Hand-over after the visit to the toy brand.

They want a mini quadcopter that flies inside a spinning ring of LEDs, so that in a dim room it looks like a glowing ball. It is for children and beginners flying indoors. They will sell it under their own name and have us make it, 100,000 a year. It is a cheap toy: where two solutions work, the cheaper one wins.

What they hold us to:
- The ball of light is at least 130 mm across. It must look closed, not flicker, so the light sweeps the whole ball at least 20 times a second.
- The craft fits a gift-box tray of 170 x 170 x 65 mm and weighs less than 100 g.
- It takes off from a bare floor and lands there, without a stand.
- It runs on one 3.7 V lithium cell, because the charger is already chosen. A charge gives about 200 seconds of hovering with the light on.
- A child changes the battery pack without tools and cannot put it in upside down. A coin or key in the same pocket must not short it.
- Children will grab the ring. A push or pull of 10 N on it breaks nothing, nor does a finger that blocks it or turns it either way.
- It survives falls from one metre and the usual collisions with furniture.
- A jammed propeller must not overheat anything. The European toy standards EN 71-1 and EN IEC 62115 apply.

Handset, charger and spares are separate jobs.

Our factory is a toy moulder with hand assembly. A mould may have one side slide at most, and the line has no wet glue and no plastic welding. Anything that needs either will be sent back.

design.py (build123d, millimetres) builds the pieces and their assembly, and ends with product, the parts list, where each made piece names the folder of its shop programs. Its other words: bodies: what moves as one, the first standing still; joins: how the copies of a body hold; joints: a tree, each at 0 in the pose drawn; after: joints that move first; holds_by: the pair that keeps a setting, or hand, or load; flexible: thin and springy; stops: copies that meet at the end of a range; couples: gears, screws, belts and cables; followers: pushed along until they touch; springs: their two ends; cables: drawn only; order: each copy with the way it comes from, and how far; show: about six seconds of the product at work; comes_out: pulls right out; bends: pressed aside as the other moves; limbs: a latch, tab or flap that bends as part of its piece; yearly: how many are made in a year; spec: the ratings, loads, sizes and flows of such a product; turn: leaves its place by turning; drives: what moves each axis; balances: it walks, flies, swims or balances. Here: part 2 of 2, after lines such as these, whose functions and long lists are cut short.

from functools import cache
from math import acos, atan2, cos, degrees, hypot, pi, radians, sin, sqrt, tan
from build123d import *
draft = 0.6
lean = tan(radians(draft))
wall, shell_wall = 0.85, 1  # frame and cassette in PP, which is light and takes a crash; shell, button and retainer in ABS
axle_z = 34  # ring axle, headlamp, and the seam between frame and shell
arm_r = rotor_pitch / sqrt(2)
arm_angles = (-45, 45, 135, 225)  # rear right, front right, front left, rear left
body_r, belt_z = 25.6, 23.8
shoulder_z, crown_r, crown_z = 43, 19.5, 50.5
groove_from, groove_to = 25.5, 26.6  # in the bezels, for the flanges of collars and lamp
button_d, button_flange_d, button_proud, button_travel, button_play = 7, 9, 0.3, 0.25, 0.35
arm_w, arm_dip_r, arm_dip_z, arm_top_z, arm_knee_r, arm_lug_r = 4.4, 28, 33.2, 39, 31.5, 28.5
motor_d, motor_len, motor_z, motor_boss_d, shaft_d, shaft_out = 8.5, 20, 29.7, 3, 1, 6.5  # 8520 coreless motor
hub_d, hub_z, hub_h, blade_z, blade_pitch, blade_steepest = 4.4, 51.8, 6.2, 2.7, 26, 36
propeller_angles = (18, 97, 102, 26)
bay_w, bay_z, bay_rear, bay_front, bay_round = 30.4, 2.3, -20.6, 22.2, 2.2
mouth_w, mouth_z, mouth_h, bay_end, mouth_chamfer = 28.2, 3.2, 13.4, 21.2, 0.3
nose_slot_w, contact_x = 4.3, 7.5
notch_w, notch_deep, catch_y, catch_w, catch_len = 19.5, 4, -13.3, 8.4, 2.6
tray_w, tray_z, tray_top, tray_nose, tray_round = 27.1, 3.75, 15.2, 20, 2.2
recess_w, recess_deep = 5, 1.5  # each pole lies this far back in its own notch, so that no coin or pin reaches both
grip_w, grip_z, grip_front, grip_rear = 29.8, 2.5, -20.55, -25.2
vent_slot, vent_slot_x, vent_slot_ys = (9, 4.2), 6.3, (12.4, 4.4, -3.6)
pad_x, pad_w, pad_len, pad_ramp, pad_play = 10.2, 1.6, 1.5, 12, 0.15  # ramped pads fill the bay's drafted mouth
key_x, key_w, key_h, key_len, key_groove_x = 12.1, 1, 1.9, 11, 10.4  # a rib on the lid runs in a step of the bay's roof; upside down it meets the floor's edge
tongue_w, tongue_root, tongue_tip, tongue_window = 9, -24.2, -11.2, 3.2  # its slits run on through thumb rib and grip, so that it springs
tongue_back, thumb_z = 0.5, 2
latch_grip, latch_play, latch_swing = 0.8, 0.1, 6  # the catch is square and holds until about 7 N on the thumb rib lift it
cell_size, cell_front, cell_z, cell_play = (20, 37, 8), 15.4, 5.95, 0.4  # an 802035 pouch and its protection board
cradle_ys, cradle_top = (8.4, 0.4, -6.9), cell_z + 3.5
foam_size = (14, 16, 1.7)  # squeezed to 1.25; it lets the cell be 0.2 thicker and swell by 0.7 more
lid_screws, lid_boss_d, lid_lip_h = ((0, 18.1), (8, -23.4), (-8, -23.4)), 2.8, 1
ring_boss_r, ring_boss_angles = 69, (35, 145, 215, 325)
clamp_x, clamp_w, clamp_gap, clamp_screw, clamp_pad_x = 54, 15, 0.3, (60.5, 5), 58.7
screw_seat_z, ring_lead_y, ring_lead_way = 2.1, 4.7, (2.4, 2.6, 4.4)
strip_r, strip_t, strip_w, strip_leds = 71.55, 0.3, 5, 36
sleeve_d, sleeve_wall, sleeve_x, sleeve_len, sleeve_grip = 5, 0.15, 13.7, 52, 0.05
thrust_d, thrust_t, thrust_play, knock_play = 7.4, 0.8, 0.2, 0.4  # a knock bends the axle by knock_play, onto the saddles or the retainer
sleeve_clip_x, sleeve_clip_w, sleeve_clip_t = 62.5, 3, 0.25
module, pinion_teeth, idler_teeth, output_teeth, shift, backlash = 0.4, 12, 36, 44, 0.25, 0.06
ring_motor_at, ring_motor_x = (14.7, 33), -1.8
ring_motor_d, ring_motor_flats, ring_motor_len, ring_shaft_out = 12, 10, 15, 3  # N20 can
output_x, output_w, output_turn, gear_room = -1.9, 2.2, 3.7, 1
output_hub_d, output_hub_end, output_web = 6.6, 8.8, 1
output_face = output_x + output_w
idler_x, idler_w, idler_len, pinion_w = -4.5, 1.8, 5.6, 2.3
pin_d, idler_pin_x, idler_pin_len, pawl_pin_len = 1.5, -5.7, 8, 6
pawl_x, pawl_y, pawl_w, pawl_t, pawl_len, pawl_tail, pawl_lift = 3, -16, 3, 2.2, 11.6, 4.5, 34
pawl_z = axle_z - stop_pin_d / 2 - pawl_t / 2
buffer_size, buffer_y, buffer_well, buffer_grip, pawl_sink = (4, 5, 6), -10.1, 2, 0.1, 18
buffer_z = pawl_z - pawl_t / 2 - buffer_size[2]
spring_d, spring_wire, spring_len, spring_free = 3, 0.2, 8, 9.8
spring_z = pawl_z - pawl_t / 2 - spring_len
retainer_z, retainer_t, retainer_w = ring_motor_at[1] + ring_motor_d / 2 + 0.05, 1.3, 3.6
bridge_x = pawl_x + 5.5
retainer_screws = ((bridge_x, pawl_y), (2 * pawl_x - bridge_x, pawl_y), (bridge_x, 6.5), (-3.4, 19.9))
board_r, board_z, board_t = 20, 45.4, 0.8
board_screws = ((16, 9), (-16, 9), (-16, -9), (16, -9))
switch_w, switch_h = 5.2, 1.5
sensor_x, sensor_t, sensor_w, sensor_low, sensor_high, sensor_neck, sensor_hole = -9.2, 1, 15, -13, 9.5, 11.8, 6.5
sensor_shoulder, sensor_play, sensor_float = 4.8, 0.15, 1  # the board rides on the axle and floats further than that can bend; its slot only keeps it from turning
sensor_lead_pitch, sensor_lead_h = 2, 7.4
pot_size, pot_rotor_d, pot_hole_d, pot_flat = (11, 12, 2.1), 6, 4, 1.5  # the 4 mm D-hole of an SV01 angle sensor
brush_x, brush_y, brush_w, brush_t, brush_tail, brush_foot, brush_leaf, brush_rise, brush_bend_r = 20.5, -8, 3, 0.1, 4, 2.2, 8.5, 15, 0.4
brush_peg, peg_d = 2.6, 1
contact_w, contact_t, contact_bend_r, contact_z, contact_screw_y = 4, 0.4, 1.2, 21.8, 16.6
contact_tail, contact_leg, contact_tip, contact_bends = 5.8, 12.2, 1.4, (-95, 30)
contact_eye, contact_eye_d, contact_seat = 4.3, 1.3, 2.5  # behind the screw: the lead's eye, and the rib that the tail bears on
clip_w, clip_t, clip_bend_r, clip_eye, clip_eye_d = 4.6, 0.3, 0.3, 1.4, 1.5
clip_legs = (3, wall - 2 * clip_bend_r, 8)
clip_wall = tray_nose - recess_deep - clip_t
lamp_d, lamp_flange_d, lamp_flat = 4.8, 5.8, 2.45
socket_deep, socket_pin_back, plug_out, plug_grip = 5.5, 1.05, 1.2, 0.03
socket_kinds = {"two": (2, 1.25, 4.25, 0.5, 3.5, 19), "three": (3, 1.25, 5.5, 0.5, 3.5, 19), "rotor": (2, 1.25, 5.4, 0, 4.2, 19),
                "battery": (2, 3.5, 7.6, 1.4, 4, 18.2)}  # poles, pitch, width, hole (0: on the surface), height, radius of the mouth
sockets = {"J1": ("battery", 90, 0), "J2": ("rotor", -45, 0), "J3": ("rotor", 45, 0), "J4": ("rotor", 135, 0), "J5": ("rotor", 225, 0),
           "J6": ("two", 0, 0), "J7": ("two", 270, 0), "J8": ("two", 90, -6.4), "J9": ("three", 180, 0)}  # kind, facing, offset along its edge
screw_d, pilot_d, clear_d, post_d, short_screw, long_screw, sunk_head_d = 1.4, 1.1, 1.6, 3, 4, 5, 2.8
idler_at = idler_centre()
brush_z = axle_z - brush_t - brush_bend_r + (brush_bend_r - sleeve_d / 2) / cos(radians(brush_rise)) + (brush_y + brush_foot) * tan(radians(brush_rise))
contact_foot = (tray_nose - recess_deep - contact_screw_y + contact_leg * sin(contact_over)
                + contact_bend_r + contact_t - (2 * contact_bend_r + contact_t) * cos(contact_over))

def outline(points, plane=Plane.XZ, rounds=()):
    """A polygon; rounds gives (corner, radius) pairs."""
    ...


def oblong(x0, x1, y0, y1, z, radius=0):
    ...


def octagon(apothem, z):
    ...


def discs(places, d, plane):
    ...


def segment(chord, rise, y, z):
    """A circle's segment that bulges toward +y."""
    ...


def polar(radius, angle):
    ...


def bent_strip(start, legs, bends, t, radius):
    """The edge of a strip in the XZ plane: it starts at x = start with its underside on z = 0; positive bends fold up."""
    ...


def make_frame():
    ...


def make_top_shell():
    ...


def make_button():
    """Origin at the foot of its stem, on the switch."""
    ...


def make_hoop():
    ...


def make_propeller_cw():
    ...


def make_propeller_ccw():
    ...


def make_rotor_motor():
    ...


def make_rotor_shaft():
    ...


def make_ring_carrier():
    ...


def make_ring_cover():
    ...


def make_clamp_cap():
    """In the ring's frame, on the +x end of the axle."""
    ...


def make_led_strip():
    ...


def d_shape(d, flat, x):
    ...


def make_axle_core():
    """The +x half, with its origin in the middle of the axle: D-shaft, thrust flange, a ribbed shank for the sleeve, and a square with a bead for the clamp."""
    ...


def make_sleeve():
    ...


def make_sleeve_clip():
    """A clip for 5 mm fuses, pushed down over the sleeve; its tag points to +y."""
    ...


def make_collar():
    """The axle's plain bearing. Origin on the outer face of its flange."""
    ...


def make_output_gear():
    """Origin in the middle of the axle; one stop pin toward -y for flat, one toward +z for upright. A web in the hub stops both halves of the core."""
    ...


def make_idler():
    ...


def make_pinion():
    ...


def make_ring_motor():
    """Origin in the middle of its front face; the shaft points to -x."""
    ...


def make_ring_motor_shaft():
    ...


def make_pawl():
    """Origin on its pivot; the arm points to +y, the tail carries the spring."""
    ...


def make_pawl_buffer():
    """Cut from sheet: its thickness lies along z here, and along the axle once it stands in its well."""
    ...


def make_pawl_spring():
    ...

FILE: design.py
@cache
def make_gear_retainer():
    # Holds down the ring motor and both pins; the rib under its bridge catches the output gear's hub in a knock
    (iy, iz), (ex, ey), h = idler_at, retainer_screws[3], retainer_w / 2
    left, near, tail = idler_pin_x - 0.3, iy - 1.1, retainer_screws[1][0] - h
    notch = sqrt((module * (output_teeth / 2 + 1) + gear_room) ** 2 - (retainer_z - axle_z) ** 2)
    plan = [(left, near), (output_x - gear_room - 0.2, near), (output_x - gear_room - 0.2, notch), (output_face + gear_room, notch), (output_face + gear_room, near), (bridge_x - h, near),
            (bridge_x - h, pawl_y + h), (tail, pawl_y + h), (tail, pawl_y - h), (bridge_x + h, pawl_y - h), (bridge_x + h, 12), (bridge_x + h + 0.8, 12), (bridge_x + h + 0.8, 16.2), (ex + h, 16.2),
            (ex + h, ey + h), (ex - h, ey + h), (ex - h, 11), (left, 11)]
    fingers = [(idler_pin_x, idler_x - 0.35, iy, iz), (idler_x + idler_len + 0.4, idler_pin_x + idler_pin_len, iy, iz),
               *[(*sorted((pawl_x + s * (pawl_w / 2 + 0.3), pawl_x + s * pawl_pin_len / 2)), pawl_y, pawl_z) for s in (-1, 1)]]
    under, pilots = Plane.XY.offset(retainer_z), retainer_screws[1:3]
    with BuildPart() as part:
        extrude(outline(plan, under, [(k, 1) for k in (5, 6, 7, 8, 9, 13, 14, 15)]), retainer_t, dir=(0, 0, 1))
        extrude(oblong(bridge_x - 1.4, bridge_x - 0.4, pawl_y + 2, retainer_screws[2][1] - 1.5, retainer_z), retainer_z - axle_z - output_hub_d / 2 - knock_play, dir=(0, 0, -1))
        for x0, x1, y, z in fingers:
            long = retainer_z - z - pin_d / 2 - 0.03
            extrude(oblong(x0 - long * lean, x1 + long * lean, y - 0.68 - long * lean, y + 0.68 + long * lean, retainer_z), long, dir=(0, 0, -1), taper=draft)
        # two cups locate it on its posts
        extrude(discs(pilots, post_d + 1.9, under.offset(-0.9)), retainer_t + 0.9)
        extrude(discs(pilots, post_d + 0.1, under), -2, mode=Mode.SUBTRACT)
        extrude(discs(pilots, post_d + 0.1, under.offset(-0.6)), -0.3, taper=-45, mode=Mode.SUBTRACT)
        extrude(discs(retainer_screws, clear_d, under), retainer_t, mode=Mode.SUBTRACT)
    return part.part


@cache
def dowel(length):
    with BuildPart() as part:
        extrude(discs([(0, 0)], pin_d, Plane.XY), length)
        chamfer(part.edges().filter_by(GeomType.CIRCLE), 0.15)
    return part.part


@cache
def screw(length):
    """Pan-head tapping screw with a cross recess."""
    with BuildPart() as part:
        revolve(outline([(0, -length), (0.15, -length), (screw_d / 2, -length + 1.12), (screw_d / 2, 0), (1.35, 0), (1.35, 0.67), (0.95, 1.16), (0, 1.16)]), Axis.Z)
        with Locations((0, 0, 1.16)):
            Box(1.5, 0.35, 1.2, mode=Mode.SUBTRACT)
            Box(0.35, 1.5, 1.2, mode=Mode.SUBTRACT)
    return part.part


@cache
def make_lid_screw():
    """Countersunk tapping screw; origin on top of its head."""
    with BuildPart() as part:
        revolve(outline([(0, -short_screw), (0.4, -short_screw), (screw_d / 2, -short_screw + 0.5), (screw_d / 2, (screw_d - sunk_head_d) / 2), (sunk_head_d / 2, 0), (0, 0)]), Axis.Z)
        Box(1.4, 0.35, 1, mode=Mode.SUBTRACT)
        Box(0.35, 1.4, 1, mode=Mode.SUBTRACT)
    return part.part


# ---------------------------------------------------------------- electrics
def socket_place(name):
    """Under the main board, between the pins, with +x out of the mouth."""
    kind, angle, offset = sockets[name]
    return Rot(0, 0, angle) * Pos(socket_kinds[kind][5] - socket_deep + socket_pin_back, offset, board_z)


def socket_pins(kind):
    poles, pitch = socket_kinds[kind][:2]
    return [(0, (k - (poles - 1) / 2) * pitch) for k in range(poles)]


@cache
def make_main_board():
    with BuildPart() as part:
        extrude(octagon(board_r, 0), board_t)
        extrude(discs(board_screws, clear_d, Plane.XY), board_t, mode=Mode.SUBTRACT)
        for name, (kind, _, _) in sockets.items():
            if hole := socket_kinds[kind][3]:
                pins = [tuple((socket_place(name) * Pos(*pin)).position)[:2] for pin in socket_pins(kind)]
                extrude(discs(pins, hole, Plane.XY), board_t, mode=Mode.SUBTRACT)
    return part.part


def sensor_outline():
    w, n = sensor_w / 2, sensor_neck / 2
    return [(-w, sensor_low), (w, sensor_low), (w, sensor_shoulder), (n, sensor_shoulder), (n, sensor_high), (-n, sensor_high), (-n, sensor_shoulder), (-w, sensor_shoulder)]


@cache
def make_sensor_board():
    """Origin on the axle."""
    with BuildPart() as part:
        extrude(outline(sensor_outline(), Plane.XY, [(3, 0.5), (6, 0.5)]), sensor_t, dir=(0, 0, 1))
        extrude(discs([(0, 0)], sensor_hole, Plane.XY), sensor_t, mode=Mode.SUBTRACT)
        extrude(discs([(k * sensor_lead_pitch, sensor_lead_h) for k in (-1, 0, 1)], 0.6, Plane.XY), sensor_t, mode=Mode.SUBTRACT)
    return part.part


@cache
def make_potentiometer():
    w, h, t = pot_size
    with BuildPart() as part:
        extrude(outline([(-w / 2, -h / 2), (w / 2, -h / 2), (w / 2, h / 2 - 0.5), (-w / 2, h / 2 - 0.5)], Plane.XY, [(2, 3), (3, 3)]), t, dir=(0, 0, 1))
        extrude(discs([(0, 0)], pot_rotor_d + 0.06, Plane.XY), t, mode=Mode.SUBTRACT)
    return part.part


@cache
def make_potentiometer_rotor():
    with BuildPart() as part:
        extrude(discs([(0, 0)], pot_rotor_d, Plane.YZ.offset(-0.1)), 0.1 - pot_size[2])
        extrude(d_shape(pot_hole_d, pot_flat, 0), pot_size[2], dir=(-1, 0, 0), mode=Mode.SUBTRACT)
    return part.part


@cache
def make_power_switch():
    with BuildPart() as part:
        extrude(oblong(-switch_w / 2, switch_w / 2, -switch_w / 2, switch_w / 2, 0, 1), 1.1, dir=(0, 0, 1))
        extrude(discs([(0, 0)], 2.06, Plane.XY.offset(0.2)), 1, mode=Mode.SUBTRACT)
    return part.part


@cache
def make_switch_plunger():
    with BuildPart() as part:
        extrude(discs([(0, 0)], 2, Plane.XY.offset(0.2 + button_travel)), switch_h - 0.2 - button_travel)
    return part.part


@cache
def plug(kind, tight=0):
    """A keyed plug, in its socket's frame."""
    w, socket_h, mouth = (socket_kinds[kind][2] - tight) / 2 - 0.45, socket_kinds[kind][4], socket_deep - socket_pin_back
    with BuildPart() as part:
        extrude(outline([(-w, -0.5), (w, -0.5), (w, 0.5 - socket_h), (0.5, 0.5 - socket_h), (0.5, 0.1 - socket_h), (-0.5, 0.1 - socket_h), (-0.5, 0.5 - socket_h), (-w, 0.5 - socket_h)],
                        Plane.YZ.offset(mouth - 3)), 3 + plug_out, dir=(1, 0, 0))
    return part.part


@cache
def socket(kind):
    w, hole, socket_h = socket_kinds[kind][2:5]
    with BuildPart() as part:
        extrude(oblong(-socket_pin_back, socket_deep - socket_pin_back, -w / 2, w / 2, 0), socket_h, dir=(0, 0, -1))
        add(plug(kind, plug_grip), mode=Mode.SUBTRACT)
        if hole:
            extrude(discs(socket_pins(kind), hole - 0.1, Plane.XY), board_t + 0.7)
    return part.part


@cache
def make_headlamp():
    """Low 5 mm LED along +z, its flange on z = 0."""
    with BuildPart() as part:
        revolve(outline([(0, 0), (lamp_flange_d / 2, 0), (lamp_flange_d / 2, 1), (lamp_d / 2, 1), (lamp_d / 2, 4.2), (0, 4.2)], rounds=[(4, 2.2)]), Axis.Z)
        extrude(oblong(-lamp_d, lamp_d, lamp_flat, lamp_d, 0), 1, dir=(0, 0, 1), mode=Mode.SUBTRACT)  # the flat on its flange
        extrude(discs([(-1.27, 0), (1.27, 0)], 0.5, Plane.XY), -2.6)
    return part.part


@cache
def make_brush():
    """Origin under its screw; the leaf points to +x."""
    with BuildPart() as part:
        extrude(bent_strip(-brush_tail, (brush_tail + brush_foot, brush_leaf), (brush_rise,), brush_t, brush_bend_r), brush_w / 2, both=True)
        extrude(discs([(0, 0)], clear_d, Plane.XY), brush_t, mode=Mode.SUBTRACT)
        extrude(discs([(-brush_peg, 0)], peg_d + 0.1, Plane.XY), brush_t, mode=Mode.SUBTRACT)
    return part.part


@cache
def make_bay_contact():
    """Origin under its screw; the leaf hangs down at +x, and the tail has an eye for the lead."""
    with BuildPart() as part:
        extrude(bent_strip(-contact_tail, (contact_tail + contact_foot, contact_leg, contact_tip), contact_bends, contact_t, contact_bend_r), contact_w / 2, both=True)
        extrude(discs([(0, 0)], clear_d, Plane.XY), contact_t, mode=Mode.SUBTRACT)
        extrude(discs([(-contact_eye, 0)], contact_eye_d, Plane.XY), contact_t, mode=Mode.SUBTRACT)
    return part.part


@cache
def make_cassette_contact():
    """A clip over the back wall of a notch in the tray's nose. Origin at the start of its inner leg, which has an eye for the cell's lead."""
    with BuildPart() as part:
        extrude(bent_strip(0, clip_legs, (90, 90), clip_t, clip_bend_r), clip_w / 2, both=True)
        extrude(discs([(clip_eye, 0)], clip_eye_d, Plane.XY), clip_t, mode=Mode.SUBTRACT)
    return part.part


def clip_place(x):
    return Plane((x, clip_wall - wall - clip_t, tray_top - clip_t - clip_bend_r - clip_legs[0]), x_dir=(0, 0, 1), z_dir=(0, 1, 0)).location


# ---------------------------------------------------------------- battery cassette
def cassette_plan(z):
    w, g = tray_w / 2, grip_w / 2
    return outline([(-g, grip_rear), (g, grip_rear), (g, grip_front), (w, grip_front), (w, tray_nose), (-w, tray_nose), (-w, grip_front), (-g, grip_front)],
                   Plane.XY.offset(z), [(0, 2.5), (1, 2.5), (4, tray_round + 0.2), (5, tray_round + 0.2)])


def recess(x, y, more, z):
    """The plan of a contact's notch, from y forward."""
    return oblong(x - recess_w / 2 - more, x + recess_w / 2 + more, y, tray_nose + 1, z)


def pad_edge(foot, crest):
    """A pad seen from its side, as (y, height): flat next to the grip, then a ramp that leads into the bay."""
    sunk = foot - 0.1 * (1 if crest > foot else -1)
    end = grip_front + pad_len
    return [(grip_front - 0.5, sunk), (grip_front - 0.5, crest), (end, crest), (end + abs(crest - sunk) / tan(radians(pad_ramp)), sunk)]


@cache
def tray_room():
    w, g, deep = tray_w / 2 - wall, grip_w / 2 - wall, tray_top - tray_z - wall
    with BuildPart() as part:
        extrude(oblong(-w, w, grip_front - 3, tray_nose - wall, tray_top, tray_round + 0.2 - wall), deep, dir=(0, 0, -1), taper=draft)
        fillet(part.faces().sort_by(Axis.Z)[0].edges(), tray_round - wall)
        extrude(oblong(-g, g, grip_rear + wall, grip_front - wall, tray_top, 1.2), tray_top - grip_z - wall, dir=(0, 0, -1), taper=draft)
        for side in (-1, 1):
            extrude(recess(side * contact_x, clip_wall - wall, wall, tray_top), deep, dir=(0, 0, -1), taper=-draft, mode=Mode.SUBTRACT)
    return part.part


@cache
def make_cassette_tray():
    """In the aircraft's frame."""
    w, g, floor, cell_side = tray_w / 2, grip_w / 2, tray_z + wall, cell_size[0] / 2 + cell_play
    with BuildPart() as grip:
        extrude(outline([(-g, grip_rear), (g, grip_rear), (g, grip_front), (-g, grip_front)], Plane.XY.offset(tray_top), [(0, 2.5), (1, 2.5)]),
                tray_top - grip_z, dir=(0, 0, -1), taper=draft)
        fillet(grip.faces().sort_by(Axis.Z)[0].edges().sort_by(Axis.Y)[:-1], 1)
    with BuildPart() as thumb_rib:  # it stands proud of the bay where it crosses the tongue
        extrude(segment(notch_w - 2, notch_deep - 0.6, grip_front, tray_z + 0.1), tray_z + 0.1 - thumb_z, dir=(0, 0, -1))
        extrude(segment(notch_w - 6.4, notch_deep - 1.6, grip_front, tray_z + 0.1), 2, dir=(0, 0, -1), mode=Mode.SUBTRACT)
        for side in (-1, 1):
            extrude(oblong(*sorted((side * (tongue_w + 1) / 2, side * w)), grip_rear, 0, thumb_z), wall, dir=(0, 0, 1), mode=Mode.SUBTRACT)
    with BuildPart() as body:
        extrude(oblong(-w, w, grip_front - 3.5, tray_nose, tray_top, tray_round + 0.2), tray_top - tray_z, dir=(0, 0, -1), taper=draft)
        fillet(body.faces().sort_by(Axis.Z)[0].edges(), tray_round)
    with BuildPart() as inner:  # cradles, stop and screw bosses round the cell
        for y in cradle_ys:
            extrude(oblong(-w, w, y - 0.35, y + 0.35, cradle_top), cradle_top - tray_z, dir=(0, 0, -1), taper=-draft)
        half = [(cell_side, cell_z), (cell_side + 0.04, cradle_top - 1), (cell_side + 0.5, cradle_top)]
        extrude(outline([*half, *[(-x, z) for x, z in reversed(half)]]), tray_nose, both=True, mode=Mode.SUBTRACT)
        extrude(oblong(-0.45, 0.45, cell_front + cell_play, lid_screws[0][1], tray_z), cradle_top - tray_z, dir=(0, 0, 1), taper=draft)
        extrude(discs(lid_screws, lid_boss_d, Plane.XY.offset(tray_top)), tray_top - grip_z, dir=(0, 0, -1), taper=-draft)
        add(tray_room(), mode=Mode.INTERSECT)
    with BuildPart() as part:
        add(body.part)
        add(grip.part)
        add(thumb_rib.part)
        for side in (-1, 1):
            extrude(outline([(side * x, y) for y, x in pad_edge(w, mouth_w / 2 - pad_play)], Plane.XY.offset(tray_top)), 2.9, dir=(0, 0, -1))
            extrude(outline(pad_edge(tray_z, mouth_z + 0.1), Plane.YZ.offset(side * pad_x)), pad_w / 2, both=True)
        add(tray_room(), mode=Mode.SUBTRACT)
        add(inner.part)
        extrude(discs(lid_screws, pilot_d + 0.04, Plane.XY.offset(tray_top)), short_screw, dir=(0, 0, -1), taper=draft, mode=Mode.SUBTRACT)
        # windows, and the latch: a barb with a ramp ahead and a square catch behind, on a tongue between two slits
        with BuildSketch(Plane.XY.offset(thumb_z - 0.5)):
            with Locations(*[(side * vent_slot_x, y) for side in (-1, 1) for y in vent_slot_ys]):
                SlotOverall(*vent_slot)
            with Locations((0, tongue_tip + tongue_window / 2)):
                Rectangle(tongue_w + 2, tongue_window)
            with Locations(*[(side * (tongue_w + 1) / 2, (tongue_root + tongue_tip) / 2) for side in (-1, 1)]):
                Rectangle(1, tongue_tip - tongue_root)
        extrude(amount=floor - thumb_z + 0.55, mode=Mode.SUBTRACT)
        catch, crest = catch_y + latch_play, mouth_z + (catch_y - bay_rear) * lean - latch_grip
        extrude(outline([(catch, tray_z + 0.1), (catch, crest), (catch + 0.3, crest), (tongue_tip, tray_z - 0.1), (tongue_tip, tray_z + 0.1)], Plane.YZ), 3, both=True)
        extrude(outline([(grip_front - wall + 0.2, floor - 0.1), (grip_front + 0.5, floor + tongue_back), (catch - 3, floor + tongue_back), (tongue_tip - 0.5, floor - 0.1)], Plane.YZ),
                tongue_w / 2 - 0.5, both=True)  # stiffens the tongue against the contacts' push
        for side in (-1, 1):  # notches and saddles for the contacts
            extrude(recess(side * contact_x, clip_wall, 0, tray_top), tray_top - grip_z, dir=(0, 0, -1), taper=-draft, mode=Mode.SUBTRACT)
            back, low = clip_wall - wall, tray_top - clip_t - clip_bend_r
            extrude(outline([(back - 1, tray_top + 1), (clip_wall + 1, tray_top + 1), (clip_wall + 1, low), (clip_wall, low), (clip_wall - clip_bend_r, tray_top - clip_t),
                             (back + clip_bend_r, tray_top - clip_t), (back, low), (back - 1, low)], Plane.YZ.offset(side * contact_x)), clip_w / 2 + 0.05, both=True, mode=Mode.SUBTRACT)
    return part.part


@cache
def make_cassette_lid():
    """In the aircraft's frame. Two lips locate it in the tray, clear of the cell; it holds down both contacts."""
    top, lip_x = tray_top + wall, tray_w / 2 - wall - 0.05
    with BuildPart() as part:
        extrude(cassette_plan(tray_top), wall, dir=(0, 0, 1))
        for side in (-1, 1):
            extrude(outline([(side * lip_x, tray_top), (side * lip_x, tray_top - lid_lip_h + 0.3), (side * (lip_x - 0.3), tray_top - lid_lip_h), (side * (lip_x - 0.8), tray_top - lid_lip_h),
                             (side * (lip_x - 0.8), tray_top)], Plane.XZ), cell_front, both=True)
            extrude(outline(pad_edge(top, mouth_z + mouth_h - pad_play), Plane.YZ.offset(side * (pad_x - 1))), pad_w / 2, both=True)
            extrude(recess(side * contact_x, tray_nose - recess_deep, 0, tray_top), wall, dir=(0, 0, 1), mode=Mode.SUBTRACT)
        key_front = tray_nose - 1.2
        extrude(outline([(key_front, top), (key_front, top + key_h), (key_front - key_len / 2, top + key_h), (key_front - key_len, top)], Plane.YZ.offset(key_x)), key_w / 2, both=True)
        with Locations(*[(*at, top) for at in lid_screws]):
            CounterSinkHole(clear_d / 2, sunk_head_d / 2, wall, counter_sink_angle=90)
    return part.part


@cache
def make_cell_pad():
    w, l, t = foam_size
    with BuildPart() as part:
        extrude(oblong(-w / 2, w / 2, -l / 2, l / 2, 0, 1), t, dir=(0, 0, 1))
    return part.part


@cache
def make_cell():
    with BuildPart() as part:
        Box(*cell_size, align=(Align.CENTER, Align.MAX, Align.MIN))
        fillet(part.edges().filter_by(Axis.Y), 0.6)
    return part.part


# ---------------------------------------------------------------- assembly
def meshed(from_at, to_at, turn, driver_teeth):
    """The angle at which a pinion at to_at meshes with a wheel at from_at that stands at turn."""
    line = degrees(atan2(to_at[1] - from_at[1], to_at[0] - from_at[0]))
    return line + 180 + ((line - turn) * driver_teeth / 360 + 0.5) * 360 / pinion_teeth


idler_turn = meshed((0, axle_z), idler_at, output_turn, output_teeth)
pinion_turn = meshed(idler_at, ring_motor_at, idler_turn, idler_teeth)
rotors = [polar(arm_r, radians(a)) for a in arm_angles]
ring_place = Pos(0, 0, axle_z)
ends = [ring_place, ring_place * Rot(0, 0, 180)]
sensor_place = Plane((sensor_x, 0, axle_z), x_dir=(0, -1, 0), z_dir=(-1, 0, 0)).location
two_pole, rotor_pole = ([name for name in sockets if sockets[name][0] == kind] for kind in ("two", "rotor"))
buffer_place = Plane((pawl_x - buffer_size[0] / 2, buffer_y, buffer_z), x_dir=(0, 1, 0), z_dir=(1, 0, 0)).location
ring_screws = [polar(ring_boss_r, radians(a)) for a in ring_boss_angles] + [(sx * clamp_screw[0], sy * clamp_screw[1]) for sx in (1, -1) for sy in (1, -1)]
long_screws = [*[(*at, axle_z + screw_seat_z) for at in ring_screws], *[(*at, retainer_z + retainer_t) for at in retainer_screws]]
short_screws = [*[(s * contact_x, contact_screw_y, contact_z + contact_t) for s in (1, -1)], *[(s * brush_x, brush_y, brush_z + brush_t) for s in (1, -1)],
                *[(*at, board_z + board_t) for at in board_screws]]

if __name__ == "__main__":
    assembly = Compound(children=[
        Location() * make_frame(),  # Frame-1
        Location() * make_top_shell(),  # Top shell-1
        Pos(0, 0, board_z + board_t + switch_h) * make_button(),  # Button-1
        Location() * make_hoop(),  # Hoop-1
        *[Pos(*at, motor_z) * make_rotor_motor() for at in rotors],  # Rotor motor
        *[Pos(*at, motor_z) * make_rotor_shaft() for at in rotors],  # Rotor shaft
        *[Pos(*rotors[k], hub_z) * Rot(0, 0, propeller_angles[k]) * make_propeller_cw() for k in (0, 2)],  # Propeller CW
        *[Pos(*rotors[k], hub_z) * Rot(0, 0, propeller_angles[k]) * make_propeller_ccw() for k in (1, 3)],  # Propeller CCW
        ring_place * make_ring_carrier(),  # Ring carrier-1
        ring_place * make_ring_cover(),  # Ring cover-1
        ring_place * make_led_strip(),  # LED strip-1
        *[end * make_clamp_cap() for end in ends],  # Clamp cap
        *[Pos(*at) * screw(long_screw) for at in long_screws],  # Long screw
        *[end * make_axle_core() for end in ends],  # Axle core
        *[end * Pos(sleeve_x, 0, 0) * make_sleeve() for end in ends],  # Sleeve
        *[end * Pos(sleeve_clip_x, 0, 0) * make_sleeve_clip() for end in ends],  # Sleeve clip
        *[end * Pos(groove_to - 0.05, 0, 0) * make_collar() for end in ends],  # Collar
        ring_place * make_output_gear(),  # Output gear-1
        Pos(idler_x, *idler_at) * Rot(idler_turn, 0, 0) * make_idler(),  # Idler-1
        Pos(idler_pin_x, *idler_at) * Rot(0, 90, 0) * dowel(idler_pin_len),  # Idler pin-1
        Pos(ring_motor_x - ring_shaft_out, *ring_motor_at) * Rot(pinion_turn, 0, 0) * make_pinion(),  # Pinion-1
        Pos(ring_motor_x, *ring_motor_at) * make_ring_motor(),  # Ring motor-1
        Pos(ring_motor_x, *ring_motor_at) * make_ring_motor_shaft(),  # Ring motor shaft-1
        Pos(pawl_x, pawl_y, pawl_z) * make_pawl(),  # Pawl-1
        Pos(pawl_x - pawl_pin_len / 2, pawl_y, pawl_z) * Rot(0, 90, 0) * dowel(pawl_pin_len),  # Pawl pin-1
        Pos(pawl_x, pawl_y - pawl_tail, spring_z) * make_pawl_spring(),  # Pawl spring-1
        buffer_place * make_pawl_buffer(),  # Pawl buffer-1
        Location() * make_gear_retainer(),  # Gear retainer-1
        sensor_place * make_sensor_board(),  # Sensor board-1
        sensor_place * Pos(0, 0, sensor_t) * make_potentiometer(),  # Potentiometer-1
        Pos(sensor_x - sensor_t, 0, axle_z) * make_potentiometer_rotor(),  # Potentiometer rotor-1
        *[Pos(s * brush_x, brush_y, brush_z) * Rot(0, 0, 90) * make_brush() for s in (1, -1)],  # Brush
        Pos(0, 0, board_z) * make_main_board(),  # Main board-1
        Pos(0, 0, board_z + board_t) * make_power_switch(),  # Power switch-1
        Pos(0, 0, board_z + board_t) * make_switch_plunger(),  # Switch plunger-1
        socket_place("J1") * socket("battery"),  # Battery socket-1
        socket_place("J1") * plug("battery"),  # Battery plug-1
        *[socket_place(name) * socket("rotor") for name in rotor_pole],  # Rotor socket
        *[socket_place(name) * plug("rotor") for name in rotor_pole],  # Rotor plug
        *[socket_place(name) * socket("two") for name in two_pole],  # Socket
        *[socket_place(name) * plug("two") for name in two_pole],  # Plug
        socket_place("J9") * socket("three"),  # Sensor socket-1
        socket_place("J9") * plug("three"),  # Sensor plug-1
        Pos(0, groove_from + 0.05, axle_z) * Rot(-90, 0, 0) * make_headlamp(),  # Headlamp-1
        *[Pos(s * contact_x, contact_screw_y, contact_z) * Rot(0, 0, 90) * make_bay_contact() for s in (1, -1)],  # Bay contact
        *[Pos(*at) * screw(short_screw) for at in short_screws],  # Short screw
        Location() * make_cassette_tray(),  # Cassette tray-1
        Location() * make_cassette_lid(),  # Cassette lid-1
        *[Pos(*at, tray_top + wall) * make_lid_screw() for at in lid_screws],  # Lid screw
        Pos(0, cell_front, cell_z) * make_cell(),  # Cell-1
        Pos(0, cell_front - cell_size[1] / 2, cell_z + cell_size[2]) * make_cell_pad(),  # Cell pad-1
        *[clip_place(s * contact_x) * make_cassette_contact() for s in (1, -1)],  # Cassette contact
    ])


# ---------------------------------------------------------------- leads
def lead(d, colour, *points, body="frame"):
    """A wire through the points; at each it heads from the one before to the one after."""
    path = [Vector(*p) for p in points]
    ways = [((path[k] - path[max(k - 1, 0)]).normalized() if k else Vector()) + ((path[k + 1] - path[k]).normalized() if k + 1 < len(path) else Vector()) for k in range(len(path))]
    return {"d": d, "finish": f"{colour} plastic", "through": [[body, [round(v, 2) for v in p], [round(v, 3) for v in w.normalized()]] for p, w in zip(path, ways)]}


def into_plug(name, pole, bend=2.9):
    """The last three points of a lead that rises outside the board and turns in to its plug."""
    kind = sockets[name][0]
    place, (_, y) = socket_place(name), socket_pins(kind)[pole]
    rear, z = socket_deep - socket_pin_back + plug_out, -socket_kinds[kind][4] / 2
    return [tuple((place * Pos(rear + out, y, z - down)).position) for out, down in ((bend, bend), (bend * sin(pi / 4), bend * (1 - cos(pi / 4))), (0, 0))]


def rotor_lead(k, pole, colour):
    y = socket_pins("rotor")[pole][1]
    way = [(arm_r - 1.2, y * 0.6, motor_z), (arm_r - 1.8, y * 0.6, motor_z - 1.4), (arm_r - 3.2, y * 0.6, motor_z - 2), (arm_r - 6.5, y * 0.6, motor_z - 1.7 + y * 0.5), (arm_lug_r + 3.4, 0.35, 28.3 + y * 0.8),
           (arm_lug_r, -0.35, 28.3 + y * 0.8), (body_r, y * 0.7, 28.5 + y * 0.5), (23.8, y, 29.3), (23.1, y, 31.2), (23.1, y, 36)]
    return lead(0.7, colour, *(tuple((Rot(0, 0, arm_angles[k]) * Pos(*p)).position) for p in way), *into_plug(f"J{k + 2}", pole))


def leads():
    tag_x, (my, mz) = ring_motor_x + ring_motor_len + 1.5, ring_motor_at
    tail_y, eye_y, eye_z = brush_y - brush_tail + 0.4, contact_screw_y - contact_eye, contact_z + contact_t
    cell_rear, cell_side, cell_lead_z = cell_front - cell_size[1], cell_size[0] / 2, tray_top - clip_t - clip_bend_r - clip_legs[0] + clip_eye
    from_bay = ([(contact_x, eye_y, eye_z), (5.6, eye_y + 1.1, 23.2), (4.3, 16.3, 23.4), (4.2, 19.2, 23.8), (4.2, 21.8, 25.4), (4.1, 23, 28.5), (3.8, 23.2, 33.3), (2.3, 23.3, 37.4)],
                [(-contact_x, eye_y, eye_z), (-contact_x - 0.4, eye_y + 0.2, 24.6), (-8.6, 14, 27.8), (-8.6, 17.6, 29.4), (-7.6, 21.2, 30.6), (-5.4, 23, 33.3), (-2.7, 23.3, 37.2)])
    for k, colours in enumerate((("red", "blue"), ("white", "black")) * 2):
        yield from (rotor_lead(k, pole, colour) for pole, colour in enumerate(colours))
    for pole, (s, colour) in enumerate(((1, "red"), (-1, "black"))):
        yield lead(1.3, colour, *from_bay[pole], *into_plug("J1", pole, 3.9))
        yield lead(1.3, colour, *((s * x, y, cell_lead_z) for x, y in ((cell_side, cell_rear + 1.5), (11.2, cell_rear + 3.3), (11.5, cell_rear + 6), (11.6, cell_rear + 12), (11.7, 0), (11.8, 9),
                                                                     (11.9, 13), (11, 15.65), (8.8, 16.45), (contact_x, clip_wall - wall - clip_t))), body="cassette")
        yield lead(0.5, colour, (s * brush_x, tail_y, brush_z + brush_t), (s * (brush_x - 0.6), tail_y - 0.5, brush_z + 2), (s * 17.5, -14.2, 33), (s * 10, -20.3, 35),
                   (s * 3.5, -22.8, 37.2), *into_plug("J7", 1 - pole))
        yield lead(0.5, colour, (tag_x, my, mz + s * 3.5), (tag_x + 1.8, my - 0.2, mz + s * 3.5), (20.2 + pole * 0.6, 12.2, 36.9 - pole * 3.4), (22.4 + pole * 0.6, 6.5, 38.6 - pole * 0.8),
                   (23, 2.4 - pole * 2, 39.2 - pole * 0.4), *into_plug("J6", 1 - pole))
        yield lead(0.4, colour, (s * 1.27, groove_from - 2.5, axle_z), (s * 1.27 + 0.6, 21.6, axle_z + 0.6), (s + 3, 21, 36), (s * 0.7 + 5.7, 22, 38.4), *into_plug("J8", pole))
        yield lead(0.5, colour, *((s * x, s * y, axle_z + z) for x, y, z in ((sleeve_clip_x + sleeve_clip_w / 2, 4.1, sleeve_d / 2), (65.4, 4.5, 1.9), (66.8, ring_lead_y, 0.2), (68.6, ring_lead_y, -1),
                                                                           (strip_r - 0.15, ring_lead_y, -1))), body="ring")
    for pole, colour in enumerate(("red", "yellow", "black")):
        y, z = (1 - pole) * sensor_lead_pitch, axle_z + sensor_lead_h
        yield lead(0.4, colour, (sensor_x - sensor_t, y, z), (-12, y, z - 0.3), (-16, y * 0.8, 39.6), (-20.8, y * 0.63, 39), *into_plug("J9", pole))


def copies(name, count):
    return [f"{name}-{k + 1}" for k in range(count)]


def made(folder, material, finish, **more):
    return {"folder": folder, "material": material, "finish": finish, **more}


def bought(name, material, finish, grams):
    return {"bought": name, "material": material, "finish": finish, "grams": grams}


def put(names, way, travel):
    return {"put": [names] if isinstance(names, str) else names, "from": list(way), "travel": travel}


up, down, right, left, rear = (0, 0, 1), (0, 0, -1), (1, 0, 0), (-1, 0, 0), (0, -1, 0)
red, black, white = "#d0141c plastic", "#1e1e20 plastic", "#f4f4f2 plastic"
propellers = ("Propeller CW-1", "Propeller CCW-1", "Propeller CW-2", "Propeller CCW-2")
socket_copies = {"J1": "Battery {}-1", "J9": "Sensor {}-1", **{name: "{}-%d" % (k + 1) for k, name in enumerate(two_pole)},
                 **{name: "Rotor {}-%d" % (k + 1) for k, name in enumerate(rotor_pole)}}
connectors = [(socket_copies[name].format("socket").capitalize(), socket_copies[name].format("plug").capitalize(), sockets[name][1]) for name in sockets]
rotor_motor = "coreless brushed motor 8520, 3.7 V 2.5 A, 63000 rpm idle, 0.4 ohm"
ring_motor = "brushed DC motor N20, 3.7 V 0.2 A, 12000 rpm idle, knurled shaft"
potentiometer = "endless rotary potentiometer SV01 10k"
switch = "tactile push switch 5.2 x 5.2 x 1.5, 1.6 N"

product = {
    "name": "FX-41 mini quadcopter with spinning LED ring",
    "yearly": 100000,
    "pieces": {
        "Frame": made("frame", "PP", black),
        "Top shell": made("top_shell", "ABS", red),
        "Button": made("button", "ABS", red),
        "Hoop": made("hoop", "PA6", red),
        "Propeller CW": made("propeller_cw", "PP", black),
        "Propeller CCW": made("propeller_ccw", "PP", black),
        "Ring carrier": made("ring_carrier", "PP", white),  # carrier and cover are milky and let the strip's light through
        "Ring cover": made("ring_cover", "PP", white),
        "Clamp cap": made("clamp_cap", "PP", white),
        "Axle core": made("axle_core", "PA6-GF30", black),
        "Sleeve": made("sleeve", "brass C260", "nickel"),
        "Collar": made("collar", "acetal (POM)", black),
        "Output gear": made("output_gear", "acetal (POM)", white),
        "Idler": made("idler", "PA6", "#ece6d2 plastic"),
        "Pinion": made("pinion", "acetal (POM)", white),
        "Pawl": made("pawl", "acetal (POM)", white),
        "Pawl spring": made("pawl_spring", "stainless steel 304", "stainless steel"),
        "Pawl buffer": made("pawl_buffer", "rubber NBR", "black rubber"),
        "Gear retainer": made("gear_retainer", "ABS", black),
        "Brush": made("brush", "phosphor bronze", "gold", flexible=True),
        "Bay contact": made("bay_contact", "phosphor bronze", "silver", flexible=True),
        "Cassette contact": made("cassette_contact", "brass C260", "silver"),
        "Cassette tray": made("cassette_tray", "PP", black),
        "Cassette lid": made("cassette_lid", "PP", black),
        "Cell pad": made("cell_pad", "foam", "black foam"),
        "Main board": made("main_board", "FR4", "green"),
        "Sensor board": made("sensor_board", "FR4", "green"),
        "Rotor motor": bought(rotor_motor, "steel", "nickel", 4.65),
        "Rotor shaft": bought(rotor_motor, "steel", "steel", 0.15),

        "Ring motor": bought(ring_motor, "steel", "nickel", 4.5),
        "Ring motor shaft": bought(ring_motor, "steel", "steel", 0.1),
        "Potentiometer": bought(potentiometer, "PBT-GF30", black, 0.3),
        "Potentiometer rotor": bought(potentiometer, "PBT-GF30", white, 0.05),
        "Power switch": bought(switch, "steel", "steel", 0.08),
        "Switch plunger": bought(switch, "brass", "brass", 0.02),
        "LED strip": bought("flexible LED strip 5 mm, 36 self-cycling colour LEDs, 3.7 V 0.3 A, with two leads", "PET", white, 1.5),
        "Sleeve clip": {**bought("fuse clip for 5 mm fuses, with solder tag, 6 A", "phosphor bronze", "tin", 0.12), "flexible": True},
        "Headlamp": bought("white LED 5 mm, low dome, 3 V 15 mA", "acrylic", "clear", 0.15),
        "Cell": bought("lithium-polymer cell 802035, 3.7 V 450 mAh 30C, on a protection board that reads its thermistor", "aluminium", "silver", 11.8),
        "Battery socket": bought("keyed two-pole battery socket BT3.0, 15 A", "PA6", white, 0.35),
        "Battery plug": bought("keyed two-pole battery plug BT3.0, 15 A", "PA6", white, 0.3),
        "Rotor socket": bought("Micro-Lock Plus socket 505567, two poles, 3.6 A", "PA6", white, 0.12),
        "Rotor plug": bought("Micro-Lock Plus plug 505565, two poles, 3.6 A on AWG 26", "PA6", white, 0.06),
        "Socket": bought("PicoBlade socket 53048-0210, 1 A", "PA6", white, 0.07),
        "Plug": bought("PicoBlade plug 51021-0200, 1 A", "PA6", white, 0.04),
        "Sensor socket": bought("PicoBlade socket 53048-0310", "PA6", white, 0.09),
        "Sensor plug": bought("PicoBlade plug 51021-0300", "PA6", white, 0.05),
        "Idler pin": {"bought": "ISO2338 1.5x8"},
        "Pawl pin": {"bought": "ISO2338 1.5x6"},
        "Long screw": {"bought": "TAPPING 1.4x5"},
        "Short screw": {"bought": "TAPPING 1.4x4"},
        "Lid screw": {**bought("countersunk tapping screw for plastics 1.4 x 4", "steel", "blackened steel", 0.05),
                      "threads": [{"male": True, "d": screw_d, "pitch": -0.45, "from": [0, 0, -0.7], "to": [0, 0, -short_screw]}]},
    },
    "bodies": {
        "frame": ["Frame-1"],
        **{f"rotor {k + 1}": [f"Rotor shaft-{k + 1}", name] for k, name in enumerate(propellers)},
        "ring": ["Ring carrier-1", "Ring cover-1", "LED strip-1", *copies("Clamp cap", 2), *copies("Long screw", 8), *copies("Axle core", 2), *copies("Sleeve", 2),
                 *copies("Sleeve clip", 2), "Output gear-1", "Potentiometer rotor-1"],
        "idler": ["Idler-1"],
        "ring motor": ["Ring motor shaft-1", "Pinion-1"],
        "pawl": ["Pawl-1"],
        "button": ["Button-1", "Switch plunger-1"],
        "cassette": ["Cassette tray-1", "Cassette lid-1", "Cell-1", "Cell pad-1", *copies("Cassette contact", 2), *copies("Lid screw", 3)],
    },
    "joins": [
        ["Top shell-1", "Frame-1", "snap"], ["Hoop-1", "Frame-1", "snap"], ["Ring cover-1", "Ring carrier-1", "snap"],
        *[[name, seat, "press"] for name in copies("Rotor motor", 4) for seat in ("Frame-1", "Hoop-1")],
        *[[f"{name}-{k}", f"Sleeve-{k}", "clamp"] for name in ("Clamp cap", "Sleeve clip") for k in (1, 2)],
        *[[name, f"Rotor shaft-{k + 1}", "press"] for k, name in enumerate(propellers)],
        ["Pinion-1", "Ring motor shaft-1", "press"], ["Pawl buffer-1", "Frame-1", "press"],
        *[[name, f"Axle core-{k}", "press"] for k in (1, 2) for name in ("Output gear-1", f"Sleeve-{k}")],
        ["Potentiometer-1", "Sensor board-1", "solder"], ["Power switch-1", "Main board-1", "solder"],
        *[[jack, "Main board-1", "solder"] for jack, _, _ in connectors],
        *[[pin, jack, "press"] for jack, pin, _ in connectors],  # friction locks, undone by hand
        ["Cell pad-1", "Cell-1", "glue"],  # self-adhesive
    ],
    "joints": [
        *[{"name": f"rotor {k + 1}", "type": "hinge", "on": "frame", "moves": f"rotor {k + 1}", "at": [*at, hub_z], "axis": [0, 0, (-1, 1)[k % 2]]} for k, at in enumerate(rotors)],
        # Endless forward; in reverse the pawl stops it flat or upright, and lets it by only when it is forced
        {"name": "ring", "type": "hinge", "on": "frame", "moves": "ring", "at": [0, 0, axle_z], "axis": [-1, 0, 0]},
        {"name": "idler", "type": "hinge", "on": "frame", "moves": "idler", "at": [idler_x + idler_len / 2, *idler_at], "axis": [-1, 0, 0]},
        {"name": "ring motor", "type": "hinge", "on": "frame", "moves": "ring motor", "at": [ring_motor_x, *ring_motor_at], "axis": [-1, 0, 0]},
        {"name": "pawl", "type": "hinge", "on": "frame", "moves": "pawl", "at": [pawl_x, pawl_y, pawl_z], "axis": [1, 0, 0], "range": [-pawl_sink, pawl_lift]},
        # The button only lies on the switch's plunger, and lifts by its play without it
        {"name": "button", "type": "slide", "on": "frame", "moves": "button", "at": [0, 0, crown_z], "axis": [0, 0, -1], "range": [-button_play, button_travel],
         "holds_by": ["Switch plunger-1", "Power switch-1"]},
        {"name": "cassette", "type": "slide", "on": "frame", "moves": "cassette", "at": [0, 0, mouth_z + mouth_h / 2], "axis": [0, -1, 0], "range": [0, 42],
         "comes_out": True, "after": {"latch": latch_swing}, "holds_by": ["Cassette tray-1", "Frame-1"]},
    ],
    "limbs": [{"name": "latch", "of": "Cassette tray-1", "box": [[-tongue_w / 2 - 0.3, tongue_root, thumb_z - 0.5], [tongue_w / 2 + 0.3, tongue_tip + 0.5, tray_z + wall + tongue_back + 0.3]],
               "at": [0, tongue_root, grip_z + wall / 2], "axis": [1, 0, 0], "range": [0, latch_swing]}],
    "stops": [{"joint": "button", "at": -button_play, "between": ["Button-1", "Top shell-1"]},
              {"joint": "button", "at": button_travel, "between": ["Switch plunger-1", "Power switch-1"]},
              {"joint": "cassette", "at": 0, "between": ["Cassette tray-1", "Frame-1"]}],
    "couples": [{"follows": "idler", "drive": "ring", "ratio": -output_teeth / pinion_teeth, "between": ["Idler-1", "Output gear-1"]},
                {"follows": "ring motor", "drive": "idler", "ratio": -idler_teeth / pinion_teeth, "between": ["Pinion-1", "Idler-1"]}],
    "bends": [["Pawl buffer-1", "Pawl-1"]],
    "followers": [{"joint": "pawl", "between": ["Pawl-1", "Output gear-1", "Pawl buffer-1"], "toward": -1}],
    "springs": [{"copy": "Pawl spring-1", "from": ["frame", [pawl_x, pawl_y - pawl_tail, spring_z]], "to": ["pawl", [pawl_x, pawl_y - pawl_tail, spring_z + spring_len]]}],
    # The rotor motors give 0.56 mN m an ampere. With 0.07 ohm in cell, contacts and leads, and 0.06 in each motor's branch, the four propellers lift
    # about 140 g on a full cell, 125 g at 3.8 V and 115 g at 3.6 V, where it lands. It hovers at 25,000 rpm and 2.3 A a motor. peak is at the drivers' limit of 3.2 A.
    "drives": [
        *[{"joint": f"rotor {k}", "by": [f"Rotor motor-{k}", f"Rotor shaft-{k}"], "rated": 0.0014, "peak": 0.0018, "speed": 30000 * 6, "brake": False} for k in (1, 2, 3, 4)],
        {"joint": "ring", "by": ["Ring motor-1", "Ring motor shaft-1"], "rated": 0.004, "peak": 0.015, "speed": 750 * 6, "brake": False},
    ],
    "balances": True,
    # Supply rails
    #   VBAT 3.0 to 4.2 V, 7.3 A hovering, 13.3 A with all drivers at their limit (the cell gives 13.5 A): cell, cassette contacts, bay contacts, AWG 20 leads, J1
    #   2.8 V, 40 mA: regulator U2, for processor U1, radio U3, inertial sensor U4, barometer U5 and the potentiometer; dead when it is off
    # Loads and inputs
    #   rotors 1 to 4: transistors Q1 to Q4 with diodes D1 to D4, J2 to J5, a pair of AWG 26 leads in each arm. U1 reads each one's shunt, R17 to R20, in every pulse:
    #     it holds the mean to 3.2 A. The first pulses of each start give a motor's standstill current, which U1 scales with the cell's voltage; it cuts all four
    #     when one has drawn 0.8 of that in the pulse for 50 ms of flight: its propeller is blocked
    #   ring motor, 0.2 A, 0.65 A stalled: H-bridge Q7 to Q10, J6; U1 switches it off when the driven ring has stood still for 0.2 s
    #   LED strip, 0.3 A: resettable fuse F1, high-side switch Q5 with Q11, J7, the two brushes, the two sleeves, a clip and a lead in each clamp; both sleeves are dead when it is dark
    #   headlamp, 15 mA: transistor Q6 and its resistor, J8
    #   ring angle: potentiometer on the sensor board, J9, an analogue input of U1
    #   cell voltage: at 3.6 V resting, which reads about 3.1 V in hover, U1 parks the ring and lands
    #   power button: SW1 starts U2 through R24, and U1 then holds it on; at the next press U1 lets go, all gates fall and 3 uA flow. There is no brake, fan or other stop button
    "cables": list(leads()),
    # Leads are soldered to the bare contacts, brushes and clips before these meet any plastic, and laid in with them
    "order": [
        {"put": ["Frame-1"]},
        put(copies("Bay contact", 2), up, 40), put(copies("Brush", 2), up, 25), put(copies("Short screw", 4), up, 30),
        *[put([f"Rotor motor-{k}", f"Rotor shaft-{k}"], up, 25) for k in (1, 2, 3, 4)],
        {"group": "idler", "steps": [{"put": ["Idler-1"]}, put("Idler pin-1", left, 10)]}, put("@idler", up, 35),
        {"group": "ring motor", "steps": [{"put": ["Ring motor-1", "Ring motor shaft-1"]}, put("Pinion-1", left, 6)]}, put("@ring motor", up, 25),
        put("Pawl spring-1", up, 30), put("Pawl buffer-1", up, 25),
        {"group": "pawl", "steps": [{"put": ["Pawl-1"]}, put("Pawl pin-1", left, 8)]}, put("@pawl", up, 25),
        {"group": "sensor", "steps": [{"put": ["Sensor board-1"]}, put(["Potentiometer-1", "Potentiometer rotor-1"], left, 6)]},
        {"group": "right half", "steps": [{"put": ["Axle core-1"]}, put("Sleeve-1", right, 58), put("Collar-1", right, 48)]},
        {"group": "left half", "steps": [{"put": ["Axle core-2"]}, put("Sleeve-2", left, 58), put("Collar-2", left, 48), put("@sensor", right, 14)]},
        {"group": "axle", "steps": [{"put": ["Output gear-1"]}, put("@right half", right, 10), put("@left half", left, 10)]},
        {**put("@axle", up, 35), "turn": {"at": [0, 0, axle_z], "axis": [-1, 0, 0], "angle": 0.4}},  # the output gear rolls into mesh
        put("Headlamp-1", up, 20),
        put("Gear retainer-1", up, 25), put(copies("Long screw", 12)[8:], up, 15),
        {"group": "board", "steps": [{"put": ["Main board-1"]}, put(["Power switch-1", "Switch plunger-1"], up, 5), put([jack for jack, _, _ in connectors], down, 5)]},
        put("@board", up, 12), put(copies("Short screw", 8)[4:], up, 10),
        *[put(pin, (*polar(1, radians(angle)), 0), 4) for _, pin, angle in connectors],
        {"group": "shell", "steps": [{"put": ["Top shell-1"]}, put("Button-1", down, 25)]}, put("@shell", up, 32),
        put("Hoop-1", up, 20),
        put("Ring carrier-1", down, 42), put("LED strip-1", up, 30), put(copies("Sleeve clip", 2), up, 10), put("Ring cover-1", up, 30), put(copies("Long screw", 4), up, 10),
        put(copies("Clamp cap", 2), up, 10), put(copies("Long screw", 8)[4:], up, 10),
        put(list(propellers), up, 8),
        {"group": "cassette", "steps": [{"put": ["Cassette tray-1"]}, put(copies("Cassette contact", 2), up, 10), put("Cell-1", up, 12), put("Cell pad-1", up, 5),
                                        put("Cassette lid-1", up, 5), put(copies("Lid screw", 3), up, 6)]},
        put("@cassette", rear, 50),
    ],
    # The aircraft takes off before its ring turns, and backs the ring onto the pawl before it lands
    "show": [
        {"move": {"button": button_travel}, "seconds": 0.3}, {"move": {"button": 0}, "light": True, "seconds": 0.3},
        {"move": {f"rotor {k}": 1080 for k in (1, 2, 3, 4)}, "seconds": 1.2},
        {"move": {"ring": 720, **{f"rotor {k}": 6120 for k in (1, 2, 3, 4)}}, "seconds": 3.6, "steady": True},
        {"move": {f"rotor {k}": 6840 for k in (1, 2, 3, 4)}, "seconds": 0.8},
    ],
    "spec": {"size": [151.7, 151.7, 58], "grams": 90, "volts": 3.7, "watts": 27, "run_hours": 0.055},
}
